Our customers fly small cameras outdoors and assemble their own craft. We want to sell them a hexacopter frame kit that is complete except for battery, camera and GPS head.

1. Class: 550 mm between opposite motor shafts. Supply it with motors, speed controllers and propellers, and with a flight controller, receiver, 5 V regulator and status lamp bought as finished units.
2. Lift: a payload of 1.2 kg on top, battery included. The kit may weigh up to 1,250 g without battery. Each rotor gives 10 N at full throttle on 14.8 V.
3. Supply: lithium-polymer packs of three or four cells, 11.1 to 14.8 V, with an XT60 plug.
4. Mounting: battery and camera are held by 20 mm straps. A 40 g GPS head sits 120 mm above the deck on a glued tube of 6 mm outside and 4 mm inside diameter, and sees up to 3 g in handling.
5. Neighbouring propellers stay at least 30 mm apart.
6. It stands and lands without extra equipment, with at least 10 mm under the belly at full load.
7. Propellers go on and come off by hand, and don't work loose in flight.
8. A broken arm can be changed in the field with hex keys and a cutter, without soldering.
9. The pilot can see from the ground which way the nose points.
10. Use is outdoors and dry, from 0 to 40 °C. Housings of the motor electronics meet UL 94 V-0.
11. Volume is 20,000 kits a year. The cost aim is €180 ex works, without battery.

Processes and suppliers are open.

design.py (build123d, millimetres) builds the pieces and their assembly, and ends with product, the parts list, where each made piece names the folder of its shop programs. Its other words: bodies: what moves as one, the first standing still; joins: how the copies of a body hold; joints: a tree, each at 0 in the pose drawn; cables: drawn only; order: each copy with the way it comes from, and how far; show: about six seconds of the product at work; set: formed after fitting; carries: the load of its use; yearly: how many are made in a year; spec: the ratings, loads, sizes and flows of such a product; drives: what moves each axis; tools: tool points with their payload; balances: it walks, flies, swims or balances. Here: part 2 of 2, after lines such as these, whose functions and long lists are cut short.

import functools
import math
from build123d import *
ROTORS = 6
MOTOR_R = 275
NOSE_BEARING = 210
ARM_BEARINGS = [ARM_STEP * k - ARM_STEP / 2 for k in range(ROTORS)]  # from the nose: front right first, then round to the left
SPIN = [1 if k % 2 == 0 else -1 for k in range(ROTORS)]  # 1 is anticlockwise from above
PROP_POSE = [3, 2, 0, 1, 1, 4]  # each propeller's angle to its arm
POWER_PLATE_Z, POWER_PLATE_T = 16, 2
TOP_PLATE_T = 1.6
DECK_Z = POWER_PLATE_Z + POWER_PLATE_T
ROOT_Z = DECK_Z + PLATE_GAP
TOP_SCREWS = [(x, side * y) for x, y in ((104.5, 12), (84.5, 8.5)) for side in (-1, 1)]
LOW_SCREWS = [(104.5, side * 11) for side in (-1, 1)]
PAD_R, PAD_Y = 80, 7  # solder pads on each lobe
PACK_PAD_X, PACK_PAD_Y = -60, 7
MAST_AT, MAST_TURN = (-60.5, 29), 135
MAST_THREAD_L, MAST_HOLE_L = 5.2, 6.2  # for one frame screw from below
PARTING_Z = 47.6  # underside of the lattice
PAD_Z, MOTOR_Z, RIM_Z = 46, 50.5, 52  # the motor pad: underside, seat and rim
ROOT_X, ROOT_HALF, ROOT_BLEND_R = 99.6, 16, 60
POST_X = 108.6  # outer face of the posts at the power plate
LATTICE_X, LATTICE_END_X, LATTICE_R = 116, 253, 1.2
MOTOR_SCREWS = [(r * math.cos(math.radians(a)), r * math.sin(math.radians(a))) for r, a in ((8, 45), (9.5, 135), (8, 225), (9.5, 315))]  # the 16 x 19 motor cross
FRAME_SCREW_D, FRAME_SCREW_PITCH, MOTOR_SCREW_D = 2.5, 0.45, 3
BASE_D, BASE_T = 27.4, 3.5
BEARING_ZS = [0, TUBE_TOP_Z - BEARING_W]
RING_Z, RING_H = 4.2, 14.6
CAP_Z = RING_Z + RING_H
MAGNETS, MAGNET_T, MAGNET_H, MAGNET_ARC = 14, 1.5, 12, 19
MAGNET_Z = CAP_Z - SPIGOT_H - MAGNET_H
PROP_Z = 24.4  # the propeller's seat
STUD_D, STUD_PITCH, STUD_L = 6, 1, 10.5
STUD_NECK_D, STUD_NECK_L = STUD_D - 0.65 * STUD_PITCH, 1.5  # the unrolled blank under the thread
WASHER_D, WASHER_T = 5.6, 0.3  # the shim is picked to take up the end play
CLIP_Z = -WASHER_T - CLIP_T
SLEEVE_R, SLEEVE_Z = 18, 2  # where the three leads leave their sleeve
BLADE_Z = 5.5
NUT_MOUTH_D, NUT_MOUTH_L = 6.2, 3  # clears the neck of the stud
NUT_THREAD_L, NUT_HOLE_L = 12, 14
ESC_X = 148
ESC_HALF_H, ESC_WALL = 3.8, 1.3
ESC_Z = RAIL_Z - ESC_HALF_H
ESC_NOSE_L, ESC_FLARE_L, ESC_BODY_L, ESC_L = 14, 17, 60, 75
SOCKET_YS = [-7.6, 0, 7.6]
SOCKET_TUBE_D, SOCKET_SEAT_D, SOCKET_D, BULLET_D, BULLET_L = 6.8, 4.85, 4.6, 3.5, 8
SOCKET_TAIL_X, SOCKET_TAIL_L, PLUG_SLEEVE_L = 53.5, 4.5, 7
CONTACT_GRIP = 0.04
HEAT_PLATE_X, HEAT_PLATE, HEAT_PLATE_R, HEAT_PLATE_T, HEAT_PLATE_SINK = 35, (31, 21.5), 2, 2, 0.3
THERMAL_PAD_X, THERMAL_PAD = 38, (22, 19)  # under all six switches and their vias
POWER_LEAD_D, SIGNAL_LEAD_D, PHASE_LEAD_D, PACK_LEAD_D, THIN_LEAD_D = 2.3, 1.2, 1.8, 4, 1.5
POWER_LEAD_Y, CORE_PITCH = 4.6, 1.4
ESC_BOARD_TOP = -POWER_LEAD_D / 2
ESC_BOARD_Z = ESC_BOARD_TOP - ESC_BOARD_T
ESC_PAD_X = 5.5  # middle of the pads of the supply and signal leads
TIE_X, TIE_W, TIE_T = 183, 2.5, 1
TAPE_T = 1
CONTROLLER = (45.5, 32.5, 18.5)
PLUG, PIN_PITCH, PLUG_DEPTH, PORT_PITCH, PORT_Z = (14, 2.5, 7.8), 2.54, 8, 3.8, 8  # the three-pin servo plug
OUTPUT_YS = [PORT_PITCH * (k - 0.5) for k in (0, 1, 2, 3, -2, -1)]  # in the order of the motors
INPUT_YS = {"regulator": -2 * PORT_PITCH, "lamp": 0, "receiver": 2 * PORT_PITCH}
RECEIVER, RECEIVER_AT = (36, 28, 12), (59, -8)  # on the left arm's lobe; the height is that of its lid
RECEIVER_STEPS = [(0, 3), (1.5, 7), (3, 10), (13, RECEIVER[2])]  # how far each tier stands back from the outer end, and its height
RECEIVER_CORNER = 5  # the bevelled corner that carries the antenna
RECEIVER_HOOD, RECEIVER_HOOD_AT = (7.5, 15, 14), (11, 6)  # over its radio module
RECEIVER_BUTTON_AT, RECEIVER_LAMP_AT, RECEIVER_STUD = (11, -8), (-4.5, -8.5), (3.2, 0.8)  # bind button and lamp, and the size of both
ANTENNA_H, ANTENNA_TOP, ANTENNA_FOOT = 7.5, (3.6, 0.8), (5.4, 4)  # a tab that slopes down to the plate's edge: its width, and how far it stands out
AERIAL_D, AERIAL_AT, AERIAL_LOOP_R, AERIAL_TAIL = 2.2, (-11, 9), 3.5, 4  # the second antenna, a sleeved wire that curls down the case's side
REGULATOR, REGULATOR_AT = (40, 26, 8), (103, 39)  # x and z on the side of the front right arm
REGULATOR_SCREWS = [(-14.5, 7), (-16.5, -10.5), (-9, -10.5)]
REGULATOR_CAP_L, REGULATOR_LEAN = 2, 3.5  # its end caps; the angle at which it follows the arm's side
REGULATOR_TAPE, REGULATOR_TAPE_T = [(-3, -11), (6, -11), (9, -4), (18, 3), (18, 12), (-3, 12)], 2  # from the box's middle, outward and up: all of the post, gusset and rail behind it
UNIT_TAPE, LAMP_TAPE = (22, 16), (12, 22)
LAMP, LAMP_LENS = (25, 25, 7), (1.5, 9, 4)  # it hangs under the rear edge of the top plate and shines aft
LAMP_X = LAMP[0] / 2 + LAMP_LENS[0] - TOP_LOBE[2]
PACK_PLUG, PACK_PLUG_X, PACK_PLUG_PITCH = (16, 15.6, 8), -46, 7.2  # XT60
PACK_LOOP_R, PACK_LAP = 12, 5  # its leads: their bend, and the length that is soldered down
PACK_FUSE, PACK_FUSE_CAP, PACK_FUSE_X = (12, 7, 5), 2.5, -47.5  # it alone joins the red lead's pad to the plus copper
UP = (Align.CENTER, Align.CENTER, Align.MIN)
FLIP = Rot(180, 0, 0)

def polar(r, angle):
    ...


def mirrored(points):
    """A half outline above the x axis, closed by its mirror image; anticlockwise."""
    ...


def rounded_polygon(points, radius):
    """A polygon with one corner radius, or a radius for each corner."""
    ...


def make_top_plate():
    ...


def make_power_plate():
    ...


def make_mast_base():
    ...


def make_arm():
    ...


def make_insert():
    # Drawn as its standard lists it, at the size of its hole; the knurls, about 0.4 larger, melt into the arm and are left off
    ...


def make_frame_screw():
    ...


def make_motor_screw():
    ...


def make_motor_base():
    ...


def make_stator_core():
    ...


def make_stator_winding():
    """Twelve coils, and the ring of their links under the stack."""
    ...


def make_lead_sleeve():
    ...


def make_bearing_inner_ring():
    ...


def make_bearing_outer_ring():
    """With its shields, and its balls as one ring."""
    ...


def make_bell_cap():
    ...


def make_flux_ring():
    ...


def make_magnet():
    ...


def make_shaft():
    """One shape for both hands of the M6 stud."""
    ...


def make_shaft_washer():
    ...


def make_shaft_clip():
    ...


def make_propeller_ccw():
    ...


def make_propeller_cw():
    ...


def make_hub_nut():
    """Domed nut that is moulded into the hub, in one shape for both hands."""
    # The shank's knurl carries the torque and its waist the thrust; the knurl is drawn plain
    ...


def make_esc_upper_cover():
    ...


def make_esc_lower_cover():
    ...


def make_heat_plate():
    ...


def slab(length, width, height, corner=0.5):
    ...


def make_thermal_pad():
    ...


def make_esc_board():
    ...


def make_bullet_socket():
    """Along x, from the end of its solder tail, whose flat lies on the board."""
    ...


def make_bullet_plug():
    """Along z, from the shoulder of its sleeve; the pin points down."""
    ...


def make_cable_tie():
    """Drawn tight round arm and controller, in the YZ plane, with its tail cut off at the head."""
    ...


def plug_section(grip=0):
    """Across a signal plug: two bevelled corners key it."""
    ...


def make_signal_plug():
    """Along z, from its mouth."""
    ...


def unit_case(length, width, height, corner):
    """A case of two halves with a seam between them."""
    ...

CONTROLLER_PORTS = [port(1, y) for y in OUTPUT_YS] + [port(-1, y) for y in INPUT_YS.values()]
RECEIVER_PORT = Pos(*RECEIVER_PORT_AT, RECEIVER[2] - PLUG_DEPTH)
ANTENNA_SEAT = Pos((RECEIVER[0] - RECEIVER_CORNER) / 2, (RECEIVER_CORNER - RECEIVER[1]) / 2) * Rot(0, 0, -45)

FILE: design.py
def make_flight_controller():
    case = unit_case(*CONTROLLER, 3)
    with BuildPart() as unit:
        add(case)
        extrude([place * plug_section(CONTACT_GRIP) for place in CONTROLLER_PORTS], amount=PLUG_DEPTH, mode=Mode.SUBTRACT)
    return unit.part


def make_receiver():
    """A case that steps down toward its outer end, with a hood, a bind button and a lamp on top."""
    x, y = RECEIVER[0] / 2, RECEIVER[1] / 2
    with BuildPart() as unit:
        floor = 0
        for back, height in RECEIVER_STEPS:
            bevel = RECEIVER_CORNER - back
            corner = [(x - RECEIVER_CORNER, -y), (x - back, bevel - y)] if bevel > 0 else [(x - back, -y)]
            extrude(Plane.XY.offset(floor) * rounded_polygon([(-x, -y), *corner, (x - back, y), (-x, y)], 1.5), amount=height - floor)
            floor = height
        chamfer(unit.edges().group_by(Axis.Z)[-1], 0.6)
        deck = RECEIVER_STEPS[-2][1]
        with BuildSketch(Plane.XY.offset(deck)):
            with Locations(RECEIVER_HOOD_AT):
                RectangleRounded(*RECEIVER_HOOD[:2], 1)
        extrude(amount=RECEIVER_HOOD[2] - deck)
        fillet(unit.edges().group_by(Axis.Z)[-1], 0.6)
        with Locations((*RECEIVER_BUTTON_AT, deck), (*RECEIVER_LAMP_AT, RECEIVER[2])):
            Cylinder(RECEIVER_STUD[0] / 2, RECEIVER_STUD[1], align=UP)
        extrude(RECEIVER_PORT * plug_section(CONTACT_GRIP), amount=PLUG_DEPTH, mode=Mode.SUBTRACT)
    return unit.part


def make_receiver_antenna():
    """With x outward from the case's bevelled corner."""
    with BuildPart() as antenna:
        for z, (width, reach) in ((0, ANTENNA_FOOT), (ANTENNA_H, ANTENNA_TOP)):
            with BuildSketch(Plane.XY.offset(z)):
                add(rounded_polygon(mirrored([(0, width / 2), (reach, width / 2)]), [0, 0.5, 0.5, 0]))
        loft(ruled=True)
    return antenna.part


def make_receiver_aerial():
    """It leaves the case's side by a gland, and lies against it."""
    (x, top), r = AERIAL_AT, AERIAL_D / 2
    side = Plane.XZ.offset(RECEIVER[1] / 2)
    with BuildPart() as aerial:
        with BuildLine(side.offset(r + 0.2)) as way:
            CenterArc((x, top - AERIAL_LOOP_R), AERIAL_LOOP_R, 90, 180)
            Line((x, top - 2 * AERIAL_LOOP_R), (x + AERIAL_TAIL, top - 2 * AERIAL_LOOP_R))
        with BuildSketch(Plane(way.line @ 0, z_dir=way.line % 0)):
            Circle(r)
        sweep(path=way.line)
        with Locations(side), Locations((x, top)):
            Cylinder(r + 0.5, AERIAL_D + 0.6, align=UP)
    return aerial.part


def make_regulator():
    """A sleeve between two end caps."""
    length, width, height = REGULATOR
    with BuildPart() as unit:
        with BuildSketch(Plane.YZ):
            with Locations((0, height / 2)):
                RectangleRounded(width, height, 1.2)
        extrude(amount=length / 2, both=True)
        chamfer(unit.faces().filter_by(Axis.X).edges(), 0.4)
        with BuildSketch(*[Plane.YZ.offset(side * (length / 2 - REGULATOR_CAP_L)) for side in (-1, 1)]):
            with Locations((0, height / 2)):
                Rectangle(width + 1, height + 1)
                RectangleRounded(width - 0.6, height - 0.6, 0.9, mode=Mode.SUBTRACT)
        extrude(amount=0.2, both=True, mode=Mode.SUBTRACT)
        with Locations((0, 0, REGULATOR[2])), Locations(*REGULATOR_SCREWS):
            Hole(1.1, 1)  # recessed case screws
    return unit.part


def make_status_lamp():
    case = unit_case(*LAMP, 3)
    with BuildPart() as unit:
        add(case)
        with Locations((-LAMP[0] / 2, -LAMP[1] / 5, LAMP[2] / 2)):
            Box(*LAMP_LENS, align=(Align.MAX, Align.CENTER, Align.CENTER))
        with Locations((-LAMP[0] / 2, LAMP[1] / 5, LAMP[2] / 2 + 0.5)):
            Box(10, 7.5, 2.4, mode=Mode.SUBTRACT)  # micro USB socket
    return unit.part


def make_unit_tape():
    return slab(*UNIT_TAPE, TAPE_T)


def make_lamp_tape():
    return slab(*LAMP_TAPE, TAPE_T)


def make_regulator_tape():
    """Under the box. It gives to the curve of the arm's side, but is drawn flat."""
    with BuildPart() as tape:
        extrude(rounded_polygon([(-x, y) for x, y in REGULATOR_TAPE], 0.5), amount=-REGULATOR_TAPE_T)
    return tape.part


def make_pack_plug():
    """XT60, along z from its solder cups; two bevelled corners polarise it: minus is at the bevels, plus at the square end."""
    length, w, h = PACK_PLUG[0], PACK_PLUG[1] / 2, PACK_PLUG[2] / 2
    with BuildPart() as plug:
        with BuildSketch() as section:
            add(rounded_polygon([(-w, -h), (w - 2.6, -h), (w, 2.6 - h), (w, h - 2.6), (w - 2.6, h), (-w, h)], 1))
        extrude(amount=length)
        extrude(Plane.XY.offset(length) * offset(section.sketch.face(), -0.8, mode=Mode.PRIVATE), amount=-8, mode=Mode.SUBTRACT)
        with GridLocations(PACK_PLUG_PITCH, 0, 2, 1):
            Cylinder(BULLET_D / 2, length - 1, align=UP)
    return plug.part


def make_pack_fuse():
    """Along x: a body between two end caps, which are soldered down."""
    length, width, height = PACK_FUSE
    with BuildPart() as fuse:
        with Locations((0, 0, 0.2)):
            Box(length - 1, width - 0.4, height - 0.4, align=UP)
        with Locations(*[(side * (length - PACK_FUSE_CAP) / 2, 0, 0) for side in (-1, 1)]):
            Box(PACK_FUSE_CAP, width, height, align=UP)
    return fuse.part


# ---------------------------------------------------------------- places
NOSE = Rot(0, 0, NOSE_BEARING)
ARMS = [NOSE * Rot(0, 0, bearing) for bearing in ARM_BEARINGS]
MOTORS = [arm * Pos(MOTOR_R, 0, MOTOR_Z) for arm in ARMS]
PROPS = [motor * Pos(0, 0, PROP_Z) * Rot(0, 0, angle) for motor, angle in zip(MOTORS, PROP_POSE)]
ESCS = [arm * Pos(ESC_X, 0, ESC_Z) for arm in ARMS]
MAST_PLACE = NOSE * Pos(*MAST_AT, ROOT_Z + TOP_PLATE_T) * Rot(0, 0, MAST_TURN)
CONTROLLER_PLACE = NOSE * Pos(0, 0, DECK_Z + TAPE_T)
RECEIVER_PLACE = ARMS[2] * Pos(*RECEIVER_AT, DECK_Z + TAPE_T)
REGULATOR_Y = ROOT_HALF - 0.5 + REGULATOR_TAPE_T
REGULATOR_PLACE = ARMS[0] * Pos(REGULATOR_AT[0], REGULATOR_Y, REGULATOR_AT[1]) * Rot(0, 0, -REGULATOR_LEAN) * Plane((0, 0, 0), x_dir=(-1, 0, 0), z_dir=(0, 1, 0)).location
LAMP_PLACE = NOSE * Pos(LAMP_X, 0, ROOT_Z - TAPE_T) * FLIP
PACK_LEAD_Z = DECK_Z + PACK_LEAD_D / 2
PACK_PLUG_PLACE = NOSE * Plane((PACK_PLUG_X, 0, PACK_LEAD_Z + 2 * PACK_LOOP_R), x_dir=(0, -1, 0), z_dir=(1, 0, 0)).location  # its bevelled end takes the black lead
UNDER = Pos(0, 0, -TAPE_T)

if __name__ == "__main__":
    arm, insert, frame_screw, motor_screw = make_arm(), make_insert(), make_frame_screw(), make_motor_screw()
    base, core, winding, sleeve = make_motor_base(), make_stator_core(), make_stator_winding(), make_lead_sleeve()
    inner_ring, outer_ring, washer, clip = make_bearing_inner_ring(), make_bearing_outer_ring(), make_shaft_washer(), make_shaft_clip()
    cap, flux_ring, magnet, shaft = make_bell_cap(), make_flux_ring(), make_magnet(), make_shaft()
    prop_ccw, prop_cw, nut = make_propeller_ccw(), make_propeller_cw(), make_hub_nut()
    upper_cover, lower_cover, esc_board = make_esc_upper_cover(), make_esc_lower_cover(), make_esc_board()
    heat_plate, thermal_pad, socket, bullet, tie = make_heat_plate(), make_thermal_pad(), make_bullet_socket(), make_bullet_plug(), make_cable_tie()
    signal_plug, tape = make_signal_plug(), make_unit_tape()
    assembly = Compound(children=[
        NOSE * Pos(0, 0, POWER_PLATE_Z) * make_power_plate(),  # Power plate-1
        NOSE * Pos(0, 0, ROOT_Z) * make_top_plate(),  # Top plate-1
        *[a * arm for a in ARMS[:2]],  # Red arm
        *[a * arm for a in ARMS[2:]],  # White arm
        *[a * Pos(x, y, ROOT_Z) * insert for a in ARMS for x, y in TOP_SCREWS],  # Insert
        *[a * Pos(x, y, DECK_Z) * FLIP * insert for a in ARMS for x, y in LOW_SCREWS],  # Insert
        *[a * Pos(x, y, ROOT_Z + TOP_PLATE_T) * frame_screw for a in ARMS for x, y in TOP_SCREWS],  # Frame screw
        *[a * Pos(x, y, POWER_PLATE_Z) * FLIP * frame_screw for a in ARMS for x, y in LOW_SCREWS],  # Frame screw
        MAST_PLACE * make_mast_base(),  # GPS mast base-1
        MAST_PLACE * Pos(0, 0, -TOP_PLATE_T) * FLIP * frame_screw,  # Frame screw-37
        *[m * Pos(x, y, PAD_Z - MOTOR_Z) * FLIP * motor_screw for m in MOTORS for x, y in MOTOR_SCREWS],  # Motor screw
        *[m * base for m in MOTORS],  # Motor base
        *[m * core for m in MOTORS],  # Stator core
        *[m * winding for m in MOTORS],  # Stator winding
        *[m * sleeve for m in MOTORS],  # Lead sleeve
        *[m * Pos(0, 0, z) * outer_ring for m in MOTORS for z in BEARING_ZS],  # Bearing outer ring
        *[m * Pos(0, 0, z) * inner_ring for m in MOTORS for z in BEARING_ZS],  # Bearing inner ring
        *[m * shaft for m in MOTORS[0::2]],  # Shaft RH
        *[m * shaft for m in MOTORS[1::2]],  # Shaft LH
        *[m * Pos(0, 0, -WASHER_T) * washer for m in MOTORS],  # Shaft washer
        *[m * Pos(0, 0, CLIP_Z) * clip for m in MOTORS],  # Shaft clip
        *[m * Pos(0, 0, CAP_Z) * cap for m in MOTORS],  # Bell cap
        *[m * Pos(0, 0, RING_Z) * flux_ring for m in MOTORS],  # Flux ring
        *[m * Rot(0, 0, 360 * k / MAGNETS) * Pos(0, 0, MAGNET_Z) * magnet for m in MOTORS for k in range(MAGNETS)],  # Magnet
        *[p * prop_ccw for p in PROPS[0::2]],  # Propeller CCW
        *[p * prop_cw for p in PROPS[1::2]],  # Propeller CW
        *[p * nut for p in PROPS[0::2]],  # Hub nut RH
        *[p * nut for p in PROPS[1::2]],  # Hub nut LH
        *[e * lower_cover for e in ESCS],  # ESC lower cover
        *[e * upper_cover for e in ESCS],  # ESC upper cover
        *[e * Pos(0, 0, ESC_BOARD_Z) * esc_board for e in ESCS],  # ESC board
        *[e * Pos(HEAT_PLATE_X, 0, HEAT_PLATE_SINK - ESC_HALF_H - HEAT_PLATE_T) * heat_plate for e in ESCS],  # Heat plate
        *[e * Pos(THERMAL_PAD_X, 0, HEAT_PLATE_SINK - ESC_HALF_H) * thermal_pad for e in ESCS],  # Thermal pad
        *[e * Pos(SOCKET_TAIL_X, y, 0) * socket for e in ESCS for y in SOCKET_YS],  # Bullet socket
        *[e * Pos(ESC_L, y, 0) * Rot(0, 90, 0) * bullet for e in ESCS for y in SOCKET_YS],  # Bullet plug
        *[a * Pos(TIE_X, 0, 0) * tie for a in ARMS[:2]],  # Red tie
        *[a * Pos(TIE_X, 0, 0) * tie for a in ARMS[2:]],  # White tie
        CONTROLLER_PLACE * make_flight_controller(),  # Flight controller-1
        RECEIVER_PLACE * make_receiver(),  # Receiver-1
        RECEIVER_PLACE * ANTENNA_SEAT * make_receiver_antenna(),  # Receiver antenna-1
        RECEIVER_PLACE * make_receiver_aerial(),  # Receiver aerial wire-1
        REGULATOR_PLACE * make_regulator(),  # Regulator-1
        LAMP_PLACE * make_status_lamp(),  # Status lamp-1
        *[place * UNDER * tape for place in (CONTROLLER_PLACE, RECEIVER_PLACE)],  # Unit tape
        LAMP_PLACE * Pos((LAMP_TAPE[0] - LAMP[0]) / 2 + 0.5, 0, 0) * UNDER * make_lamp_tape(),  # Lamp tape-1
        REGULATOR_PLACE * make_regulator_tape(),  # Regulator tape-1
        *[CONTROLLER_PLACE * place * signal_plug for place in CONTROLLER_PORTS],  # Signal plug
        RECEIVER_PLACE * RECEIVER_PORT * signal_plug,  # Signal plug
        PACK_PLUG_PLACE * make_pack_plug(),  # Pack plug-1
        NOSE * Pos(PACK_FUSE_X, PACK_PAD_Y, DECK_Z) * make_pack_fuse(),  # Pack fuse-1
    ])


# ---------------------------------------------------------------- leads
def lead(d, finish, *stations):
    """A lead through stations (place, point, direction), all on the frame."""
    through = [["frame", tuple((place * Pos(point)).position), tuple(((place * Pos(way)).position - place.position).normalized())] for place, point, way in stations]
    return {"d": d, "finish": finish, "through": through}


INWARD, OUTWARD, RISING, FALLING, LEFT, RIGHT = (-1, 0, 0), (1, 0, 0), (0, 0, 1), (0, 0, -1), (0, 1, 0), (0, -1, 0)
LEVEL, UPRIGHT, AT_PINS = (0, CORE_PITCH, 0), (0, 0, CORE_PITCH), (0, 0, PIN_PITCH)
AT_OUTER_PINS = (0, 0, 2 * PIN_PITCH)  # ground and pulse of a servo plug; its middle pin, 5 V, stays empty
RED, BLACK, ORANGE, BROWN = "red rubber", "black rubber", "orange plastic", "brown plastic"


def phase_leads(k):
    """From the motor's sleeve down through the last two openings of the lattice to the bullet plugs. On the clockwise rotors two leads cross, which reverses the motor."""
    arm, drop_x, plug_x = ARMS[k], LATTICE_END_X - 3.7, ESC_X + ESC_L + PLUG_SLEEVE_L
    a, b, c = SOCKET_YS
    ends = [[(arm, (plug_x, y, ESC_Z), INWARD)] for y in ((a, b, c) if SPIN[k] > 0 else (a, c, b))]
    if SPIN[k] < 0:
        ends[1].insert(0, (arm, (plug_x + 8, 5, ESC_Z + 2.6), (-1, 0.45, -0.45)))
        ends[2].insert(0, (arm, (plug_x + 10, 4, ESC_Z), (-1, -0.45, -0.4)))
    return [lead(PHASE_LEAD_D, BLACK, (arm, (MOTOR_R - SLEEVE_R, start, MOTOR_Z + SLEEVE_Z), INWARD), (arm, (drop_x, drop, PARTING_Z + 0.9), (-1, lean, -2.3)), *end)
            for start, drop, lean, end in zip((-2, 0, 2), (-2.6, 3.5, 5.5), (-0.3, 0.5, 0.5), ends)]


def supply_leads(arm):
    """From the controller's pads, between the root posts, to the power plate."""
    z = DECK_Z + POWER_LEAD_D / 2
    return [lead(POWER_LEAD_D, finish, (arm, (ESC_X + ESC_PAD_X, side * POWER_LEAD_Y, ESC_Z), INWARD), (arm, (ESC_X - 3, side * POWER_LEAD_Y, ESC_Z), INWARD), (arm, (POST_X + 2, side * 3.8, DECK_Z + 9), (-1, 0, -0.45)),
                 (arm, (ROOT_X - 3, side * 3.8, z + 2.4), (-1, 0, -0.3)), (arm, (PAD_R, side * PAD_Y, z), INWARD)) for side, finish in ((1, RED), (-1, BLACK))]


def ribbon(finishes, *stations):
    """A flat lead, core by core, through stations (place, point, direction, step from one core to the next)."""
    middle = (len(finishes) - 1) / 2
    return [lead(SIGNAL_LEAD_D, finish, *[(place, Vector(point) + Vector(step) * (k - middle), way) for place, point, way, step in stations]) for k, finish in enumerate(finishes)]


def signal_lead(k):
    """From a controller, between the posts and round the flight controller, to its output plug; it twists upright on the way."""
    arm, y, z = ARMS[k], OUTPUT_YS[k], DECK_Z + TAPE_T + PORT_Z
    plug_x, side, rank = CONTROLLER[0] / 2 - PLUG_DEPTH + PLUG[0], math.copysign(1, y), round(abs(y) / PORT_PITCH - 0.5)
    if k < 2:
        turn = [(arm, (66, 0, DECK_Z + 4), INWARD, UPRIGHT)]
    else:
        flank = side * (CONTROLLER[1] / 2 + (7.5 if rank == 1 else 4))
        radius = abs(flank - y) / 2
        inward = [(x, 0, DECK_Z + 4) for x in (66, 46)]
        if k == 2:  # past the receiver's side
            inward = [(RECEIVER_AT[0] + way * RECEIVER[0] / 2, RECEIVER_AT[1] + RECEIVER[1] / 2 + 3, z) for way in (1, -1)]
        turn = [*[(arm, point, INWARD, UPRIGHT) for point in inward], *[(NOSE, (x, flank, z), OUTWARD, UPRIGHT) for x in (18 if rank == 1 else -16, plug_x + 2)],
                (NOSE, (plug_x + 2 + radius, (flank + y) / 2, z), (0, -side, 0), UPRIGHT)]
    return ribbon((BROWN, ORANGE), (arm, (ESC_X + ESC_PAD_X, 0, ESC_Z + ESC_BOARD_TOP + SIGNAL_LEAD_D / 2), INWARD, LEVEL), (arm, (ESC_X - 3, 0, ESC_Z - 0.5), INWARD, LEVEL),
                  (arm, (POST_X + 2, 0, DECK_Z + 10), (-1, 0, -0.4), LEVEL), *turn, *[(NOSE, (x, y, z), INWARD, AT_OUTER_PINS) for x in (plug_x + 2, plug_x)])


def avionics_leads():
    """The regulator's supply from the power plate, and the leads of regulator, receiver and lamp into the flight controller's rear."""
    z, plug_x = DECK_Z + TAPE_T + PORT_Z, PLUG_DEPTH - PLUG[0] - CONTROLLER[0] / 2
    end_x, mid_y, _ = (ARMS[0].inverse() * REGULATOR_PLACE * Pos(REGULATOR[0] / 2, 0, REGULATOR[2] / 2)).position
    pad_z = DECK_Z + THIN_LEAD_D / 2
    into = {name: (NOSE, (plug_x, y, z), OUTWARD, AT_PINS) for name, y in INPUT_YS.items()}
    lamp_z, socket = ROOT_Z - TAPE_T - LAMP[2] / 2, RECEIVER_PLACE * RECEIVER_PORT
    three = (BROWN, RED, ORANGE)
    return [
        lead(THIN_LEAD_D, RED, (ARMS[0], (end_x, mid_y, 30), INWARD), (ARMS[0], (70, 14, 24), (0, -1, -0.8)), (ARMS[0], (PAD_R - 2, PAD_Y, pad_z), OUTWARD)),
        lead(THIN_LEAD_D, BLACK, (ARMS[0], (end_x, mid_y, 33), INWARD), (ARMS[0], (66, 4, 27), RIGHT), (ARMS[0], (PAD_R - 2, -PAD_Y, pad_z), OUTWARD)),
        *ribbon(three, (ARMS[0], (end_x, mid_y, 42), INWARD, UPRIGHT), (NOSE, (40, -28, 42), (-1, -0.2, 0), UPRIGHT), (NOSE, (plug_x - 2, -26, 34), INWARD, UPRIGHT),
                (NOSE, (plug_x - 11, -17, z + 3), LEFT, UPRIGHT), into["regulator"]),
        *ribbon(three, (socket, (0, 0, PLUG[0]), RISING, (0, PIN_PITCH, 0)), (socket, (-8, 4, PLUG[0] + 7), (-1, 0.9, 0), (0.9, 1, 0.4)), (NOSE, (plug_x - 10, 20, z + 6), (-0.2, -1, -0.3), UPRIGHT), into["receiver"]),
        *ribbon(three, (NOSE, (LAMP_X + 5, -LAMP[1] / 2, lamp_z), RIGHT, (-CORE_PITCH, 0, 0)), (NOSE, (LAMP_X + 8, -20, lamp_z - 9), (0.3, 0, -1), (-CORE_PITCH, 0, 0)),
                (NOSE, (plug_x - 19, -8, z + 3), (0.5, 1, -0.3), (-1, 0.4, 0.9)), into["lamp"]),
    ]


def pack_leads():
    """Folded back between the plates while no pack is fitted; they pull out between the rear arms."""
    lean = (PACK_PLUG_PITCH / 2 - PACK_PAD_Y) / (2 * PACK_LOOP_R)  # from the pads' spacing to the plug's
    loop = [(PACK_PAD_X - dx, PACK_LOOP_R + dz, dz, dx) for dx, dz in (polar(PACK_LOOP_R, angle) for angle in range(-90, 91, 45))]
    way = [(PACK_PAD_X + PACK_LAP, 0, -1, 0), *loop, (PACK_PLUG_X, 2 * PACK_LOOP_R, 1, 0)]  # x, rise, and the heading's x and z
    return [lead(PACK_LEAD_D, finish, *[(NOSE, (x, side * (PACK_PAD_Y + lean * rise), PACK_LEAD_Z + rise), (along, side * lean * up, up)) for x, rise, along, up in way])
            for side, finish in ((1, RED), (-1, BLACK))]


# ---------------------------------------------------------------- what belongs to each rotor, k = 0 to 5
def some(piece, k, count=1, first=0):
    return [f"{piece}-{first + k * count + i + 1}" for i in range(count)]


def one(piece, k):
    return f"{piece}-{k + 1}"


def coloured(piece, k):
    return f"Red {piece}-{k + 1}" if k < 2 else f"White {piece}-{k - 1}"


def handed(piece, k, hands=("RH", "LH")):
    return f"{piece} {hands[k % 2]}-{k // 2 + 1}"


def prop_name(k):
    return handed("Propeller", k, ("CCW", "CW"))


def outward(k):
    return [*polar(1, NOSE_BEARING + ARM_BEARINGS[k]), 0]


def rotor_copies(k):
    return [handed("Shaft", k), one("Bell cap", k), one("Flux ring", k), *some("Magnet", k, MAGNETS), *some("Bearing inner ring", k, 2), one("Shaft washer", k), one("Shaft clip", k), prop_name(k), handed("Hub nut", k)]


def rotor_joins(k):
    shaft, base, board = handed("Shaft", k), one("Motor base", k), one("ESC board", k)
    return [
        *[[insert, coloured("arm", k), "press"] for insert in some("Insert", k, 4) + some("Insert", k, 2, 4 * ROTORS)],  # knurled and melted in
        *[[bearing, base, "press"] for bearing in some("Bearing outer ring", k, 2)],
        [one("Stator core", k), base, "glue"],
        [shaft, one("Bell cap", k), "press"],  # knurled
        [one("Flux ring", k), one("Bell cap", k), "press"],  # bonded as well
        *[[magnet, one("Flux ring", k), "glue"] for magnet in some("Magnet", k, MAGNETS)],
        [one("Shaft clip", k), shaft, "snap"],
        [prop_name(k), handed("Hub nut", k), "overmould"],
        [one("ESC upper cover", k), one("ESC lower cover", k), "weld"],  # ultrasonic: tongues locate the covers, and the two ridges melt into the seam
        [one("Heat plate", k), one("ESC lower cover", k), "glue"],
        [one("Thermal pad", k), one("Heat plate", k), "glue"],  # sticks by its own tack; it is drawn squeezed, and stays so when the board has taken up its play
        *[[socket, board, "solder"] for socket in some("Bullet socket", k, 3)],
        *[[plug, socket, "press"] for plug, socket in zip(some("Bullet plug", k, 3), some("Bullet socket", k, 3))],  # plugged in by hand
        [coloured("tie", k), coloured("arm", k), "tie"],  # a ratchet strap
        [coloured("tie", k), one("ESC lower cover", k), "tie"],
    ]


def put(copies, way, travel):
    return {"put": copies if isinstance(copies, list) else [copies], "from": list(way), "travel": travel}


def bench_work(k):
    """Bell, motor, arm and speed controller of one rotor, each built aside."""
    n = k + 1
    bearings = list(zip(some("Bearing outer ring", k, 2), some("Bearing inner ring", k, 2)))
    return [
        # The finished bell is balanced with a dab of epoxy between two magnets, which is left off
        {"group": f"bell {n}", "steps": [{"put": [one("Bell cap", k)]}, put(handed("Shaft", k), RISING, 30), put(one("Flux ring", k), FALLING, 30), put(some("Magnet", k, MAGNETS), FALLING, 25)]},
        {"group": f"motor {n}", "steps": [
            {"put": [one("Motor base", k)]}, put(list(bearings[0]), FALLING, 10), put(list(bearings[1]), RISING, 10),
            put([one("Stator core", k), one("Stator winding", k), one("Lead sleeve", k)], RISING, 22), put(f"@bell {n}", RISING, 30),
            put(one("Shaft washer", k), FALLING, 6), put(one("Shaft clip", k), [-v for v in outward(k)], 20)]},
        {"group": f"arm {n}", "steps": [
            {"put": [coloured("arm", k)]}, put(some("Insert", k, 4), RISING, 8), put(some("Insert", k, 2, 4 * ROTORS), FALLING, 8),
            put(f"@motor {n}", RISING, 15), put(some("Motor screw", k, 4), FALLING, 55)]},
        {"group": f"board {n}", "steps": [{"put": [one("ESC board", k)]}, put(some("Bullet socket", k, 3), RISING, 8)]},
        {"group": f"controller {n}", "steps": [
            {"put": [one("ESC lower cover", k)]}, put(one("Heat plate", k), FALLING, 6), put(one("Thermal pad", k), RISING, 8), put(f"@board {n}", RISING, 10), put(one("ESC upper cover", k), RISING, 10)]},
        {"group": f"propeller {n}", "steps": [{"put": [handed("Hub nut", k)]}, put(prop_name(k), RISING, 20)]},  # not pushed on, but moulded round the nut
    ]


def fitting(k):
    return [put(f"@arm {k + 1}", RISING, 60), put(some("Frame screw", k, 2, 4 * ROTORS), FALLING, 10), put(f"@controller {k + 1}", FALLING, 45),
            {"put": [coloured("tie", k)], "in_place": "tied"}, put(some("Bullet plug", k, 3), outward(k), 12)]


EACH = range(ROTORS)
FORWARD = [*polar(1, NOSE_BEARING), 0]
BEARING_NAME = "BEARING 684"
RECEIVER_NAME = "radio receiver 2.4 GHz, 8 channels, serial output, 5 V 0.3 W"
STATOR_NAME = "wound stator 22 x 12, 12 teeth, 920 rpm/V, 15 A, with three 20 AWG leads"
# Both threads are left-handed on the LH pieces, as their programs make them; these lists have no hand
STUD = [{"male": True, "d": STUD_D, "pitch": STUD_PITCH, "from": [0, 0, PROP_Z + STUD_NECK_L], "to": [0, 0, PROP_Z + STUD_L]}]
NUT_THREAD = [{"male": False, "d": STUD_D, "pitch": STUD_PITCH, "from": [0, 0, NUT_MOUTH_L], "to": [0, 0, NUT_THREAD_L]}]
TIE = {"bought": "cable tie 2.5 x 150, nylon, 80 N", "material": "pa66", "grams": 0.3, "flexible": True}

product = {
    "name": "Hexacopter frame kit 550",
    "yearly": 20000,
    "balances": True,
    "pieces": {
        # The three boards' colour is their solder mask, not paint
        "Power plate": {"folder": "power_plate", "material": "FR4", "finish": "black paint"},
        "Top plate": {"folder": "top_plate", "material": "FR4", "finish": "black paint"},
        "Red arm": {"folder": "arm", "material": "PA6-GF30", "finish": "#a3161a plastic"},
        "White arm": {"folder": "arm", "material": "PA6-GF30", "finish": "#dedede plastic"},
        "GPS mast base": {"folder": "mast_base", "material": "aluminium A380", "finish": "#77787a paint",
                          "threads": [{"male": False, "d": FRAME_SCREW_D, "pitch": FRAME_SCREW_PITCH, "from": [0, 0, 0], "to": [0, 0, MAST_THREAD_L]}]},
        "Insert": {"bought": "INSERT M2.5x4", "finish": "brass"},
        # Both kinds of screw come with a patch of thread locker, which is no join here
        "Frame screw": {"bought": "ISO7380 M2.5x6", "finish": "brass"},  # steel with a gold-coloured plating
        "Motor screw": {"bought": "ISO7380 M3x8", "finish": "blackened steel"},
        "Motor base": {"folder": "motor_base", "material": "aluminium A380", "finish": "black paint",
                       "threads": [{"male": False, "d": MOTOR_SCREW_D, "pitch": 0.5, "from": [x, y, 0], "to": [x, y, BASE_T]} for x, y in MOTOR_SCREWS]},
        "Stator core": {"bought": STATOR_NAME, "material": "silicon steel", "finish": "dark green paint", "grams": 15},
        "Stator winding": {"bought": STATOR_NAME, "material": "copper", "finish": "copper", "grams": 9},
        "Lead sleeve": {"bought": STATOR_NAME, "material": "polyolefin", "finish": "black plastic", "grams": 1},
        "Bearing outer ring": {"bought": BEARING_NAME},
        "Bearing inner ring": {"bought": BEARING_NAME},
        "Shaft RH": {"folder": "shaft_rh", "material": "case-hardening steel 16MnCr5", "finish": "nickel", "threads": STUD},
        "Shaft LH": {"folder": "shaft_lh", "material": "case-hardening steel 16MnCr5", "finish": "nickel", "threads": STUD},
        "Shaft washer": {"bought": "shim ring 4 x 5.6 x 0.3, steel", "material": "steel", "finish": "steel", "grams": 0.03},
        "Shaft clip": {"bought": "DIN6799 3.2"},
        "Bell cap": {"folder": "bell_cap", "material": "aluminium A380", "finish": "black paint"},
        "Flux ring": {"folder": "flux_ring", "material": "mild steel S235", "finish": "#4a4a4c paint"},
        "Magnet": {"bought": "arc magnet N42SH 12 x 4 x 1.5, nickel plated", "material": "neodymium", "finish": "nickel", "grams": 0.55},
        "Propeller CCW": {"folder": "propeller_ccw", "material": "PA6-GF30", "finish": "#5f6c68 plastic"},
        "Propeller CW": {"folder": "propeller_cw", "material": "PA6-GF30", "finish": "#5f6c68 plastic"},
        "Hub nut RH": {"folder": "hub_nut_rh", "material": "aluminium 6061-T6", "finish": "aluminium", "threads": NUT_THREAD},
        "Hub nut LH": {"folder": "hub_nut_lh", "material": "aluminium 6061-T6", "finish": "black anodised", "threads": NUT_THREAD},
        "ESC lower cover": {"folder": "esc_lower_cover", "material": "PC-ABS V0", "finish": "black plastic"},
        "ESC upper cover": {"folder": "esc_upper_cover", "material": "PC-ABS V0", "finish": "black plastic", "set": True},
        "ESC board": {"folder": "esc_board", "material": "FR4", "finish": "green paint"},
        "Heat plate": {"folder": "heat_plate", "material": "aluminium 5052-H32", "finish": "black anodised"},
        "Thermal pad": {"bought": "soft thermal gap pad 22 x 19 x 1.75, 3 W/mK, insulating", "material": "silicone", "finish": "light blue rubber", "grams": 1.7},
        "Bullet socket": {"bought": "bullet socket 3.5 mm with solder tail, 30 A", "material": "brass", "finish": "brass", "grams": 1.7},
        "Bullet plug": {"bought": "bullet plug 3.5 mm, 30 A, sleeved", "material": "brass", "finish": "black plastic", "grams": 0.9},
        "Red tie": {**TIE, "finish": "#a3161a plastic"},
        "White tie": {**TIE, "finish": "#dedede plastic"},
        "Flight controller": {"bought": "multirotor flight controller 5 V 1.5 W, with gyroscopes, accelerometers and barometer, six outputs", "material": "ABS", "finish": "#2a2a2c plastic", "grams": 27},
        "Receiver": {"bought": RECEIVER_NAME, "material": "ABS", "finish": "#323234 plastic", "grams": 10},
        "Receiver antenna": {"bought": RECEIVER_NAME, "material": "ABS", "finish": "#8c8c8c plastic", "grams": 0.2},
        "Receiver aerial wire": {"bought": RECEIVER_NAME, "material": "PVC", "finish": "#9c9c9c plastic", "grams": 0.2},

        "Regulator": {"bought": "avionics regulator 7.4 to 26 V in, 5 V 3 A out, short-circuit protected", "material": "aluminium", "finish": "#d8d8d8 paint", "grams": 28},
        "Status lamp": {"bought": "status lamp module 5 V 0.5 W with micro USB socket", "material": "PC", "finish": "black plastic", "grams": 13},
        "Unit tape": {"bought": "double-sided foam tape 22 x 16 x 1", "material": "foam", "finish": "dark grey foam", "grams": 0.2},
        "Lamp tape": {"bought": "double-sided foam tape 22 x 12 x 1", "material": "foam", "finish": "dark grey foam", "grams": 0.15},
        "Regulator tape": {"bought": "double-sided foam tape 23 x 21 x 2, one corner cut off", "material": "foam", "finish": "dark grey foam", "grams": 0.4},
        "Signal plug": {"bought": "keyed servo plug, 3 pins at 2.54, 3 A", "material": "PA66", "finish": "black plastic", "grams": 0.5},
        "Pack plug": {"bought": "battery plug XT60, 60 A steady, 120 A peak", "material": "PA66", "finish": "yellow plastic", "grams": 4},
        "Pack fuse": {"bought": "solder-down board fuse 100 A, 32 V, breaking capacity 1,000 A", "material": "brass", "finish": "nickel", "grams": 1.5},
    },
    "bodies": {"frame": ["Power plate-1"], **{f"rotor {k + 1}": rotor_copies(k) for k in EACH}},
    "joins": [
        *[join for k in EACH for join in rotor_joins(k)],
        *[[tape, other, "glue"] for tape, unit in zip(some("Unit tape", 0, 2), ("Flight controller-1", "Receiver-1")) for other in (unit, "Power plate-1")],
        ["Lamp tape-1", "Status lamp-1", "glue"], ["Lamp tape-1", "Top plate-1", "glue"],
        ["Regulator tape-1", "Regulator-1", "glue"], ["Regulator tape-1", "Red arm-1", "glue"],
        ["Pack fuse-1", "Power plate-1", "solder"],
        # Signal plugs are pushed in by hand and held by their contacts
        *[[plug, "Flight controller-1", "press"] for plug in some("Signal plug", 0, len(CONTROLLER_PORTS))],
        [one("Signal plug", len(CONTROLLER_PORTS)), "Receiver-1", "press"],
    ],
    "joints": [{"name": f"motor {k + 1}", "type": "hinge", "on": "frame", "moves": f"rotor {k + 1}", "at": tuple(MOTORS[k].position), "axis": [0, 0, 1]} for k in EACH],
    # 920 rpm/V gives 0.0104 N m an ampere: 10 A steady, 15 A peak, and 10,200 rpm unloaded on three cells (13,600 on four).
    # On three cells a propeller reaches about 8,300 rpm and 7 N; hovering with the full payload asks 0.06 N m of each motor.
    # On four cells each controller holds its motor to 15 A by its shunt: 9,900 rpm and 10 N, and 90 A for all six.
    "drives": [{"joint": f"motor {k + 1}", "by": [one("Stator core", k), one("Flux ring", k)], "rated": 0.1, "peak": 0.15, "speed": 61200, "brake": False} for k in EACH],
    "tools": [{"on": "Top plate-1", "at": [0, 0, ROOT_Z + TOP_PLATE_T], "payload_kg": 1.2}],  # the buyer's pack and camera, strapped through the slots
    # Rails and circuits
    #   Pack rail, 11.1 to 14.8 V, 17 A hovering, 90 A peak: the buyer's lithium-polymer pack, XT60 plug, two 12 AWG leads, the 100 A fuse in plus, the power plate's copper.
    #   Each motor, 15 A peak: a pad pair on the plate, two 18 AWG leads, its speed controller's shunt and three half bridges, three bullets, three 20 AWG leads.
    #   Motors and controllers are all alike; on rotors 2, 4 and 6 two motor leads are crossed at the bullets, so that these turn clockwise.
    #   Avionics rail, 5 V, 3 A: the regulator, on the front right pad pair, feeds the flight controller, and through it the receiver and the lamp.
    #   Regulator, receiver and lamp each reach the flight controller by a flat lead of ground, 5 V and signal.
    #   Commands: from the receiver as one serial stream; outputs 1 to 6 to the speed controllers by flat signal-and-ground leads.
    #   No brakes or encoders: each controller senses the idle phase. No switch or stop button: the pilot disarms by radio and pulls the pack's plug.
    "cables": [*pack_leads(), *[c for k in EACH for c in supply_leads(ARMS[k]) + phase_leads(k)], *[core for k in EACH for core in signal_lead(k)], *avionics_leads()],
    "order": [
        *[step for k in EACH for step in bench_work(k)],
        {"put": ["Power plate-1"]},
        put("Pack fuse-1", RISING, 10),
        put("Pack plug-1", RISING, 20),
        *[step for k in EACH for step in fitting(k)],
        put(some("Unit tape", 0, 2), RISING, 45), put("Flight controller-1", RISING, 45), put(["Receiver-1", "Receiver antenna-1", "Receiver aerial wire-1"], RISING, 45),
        put("Regulator tape-1", (0, -1, 0), 12), put("Regulator-1", (0, -1, 0), 12),
        put(some("Signal plug", 0, ROTORS), FORWARD, 12), put(some("Signal plug", 0, len(INPUT_YS), ROTORS), [-v for v in FORWARD], 12), put(one("Signal plug", len(CONTROLLER_PORTS)), RISING, 25),
        {"group": "top", "steps": [{"put": ["Top plate-1"]}, put("GPS mast base-1", RISING, 10), put(one("Frame screw", 6 * ROTORS), FALLING, 10), put("Lamp tape-1", FALLING, 10), put("Status lamp-1", FALLING, 10)]},
        put("@top", RISING, 45), put(some("Frame screw", 0, 4 * ROTORS), RISING, 10),
        *[put(f"@propeller {k + 1}", RISING, 15) for k in EACH],  # spun on against the running direction
    ],
    "carries": [{"on": ["Top plate-1"], "newtons": 12}],
    "show": [
        {"move": {f"motor {k + 1}": SPIN[k] * 360 for k in EACH}, "seconds": 1.5, "steady": True},
        {"move": {f"motor {k + 1}": SPIN[k] * 2160 for k in EACH}, "seconds": 2.5, "steady": True},
        {"move": {f"motor {k + 1}": SPIN[k] * (3600 + 360 * SPIN[k]) for k in EACH}, "seconds": 2, "steady": True},
    ],
    "spec": {
        "grams": 1120,  # an estimate: about 1,040 for the kit and 80 for the avionics, without a pack
        "volts": 14.8,
        "loads": [{"on": prop_name(k), "newtons": 10, "way": [0, 0, 1], "at": tuple((PROPS[k] * Pos(0, 0, BLADE_Z)).position)} for k in (0, 1)],  # thrust at 15 A on four cells; one rotor of each hand
    },
}
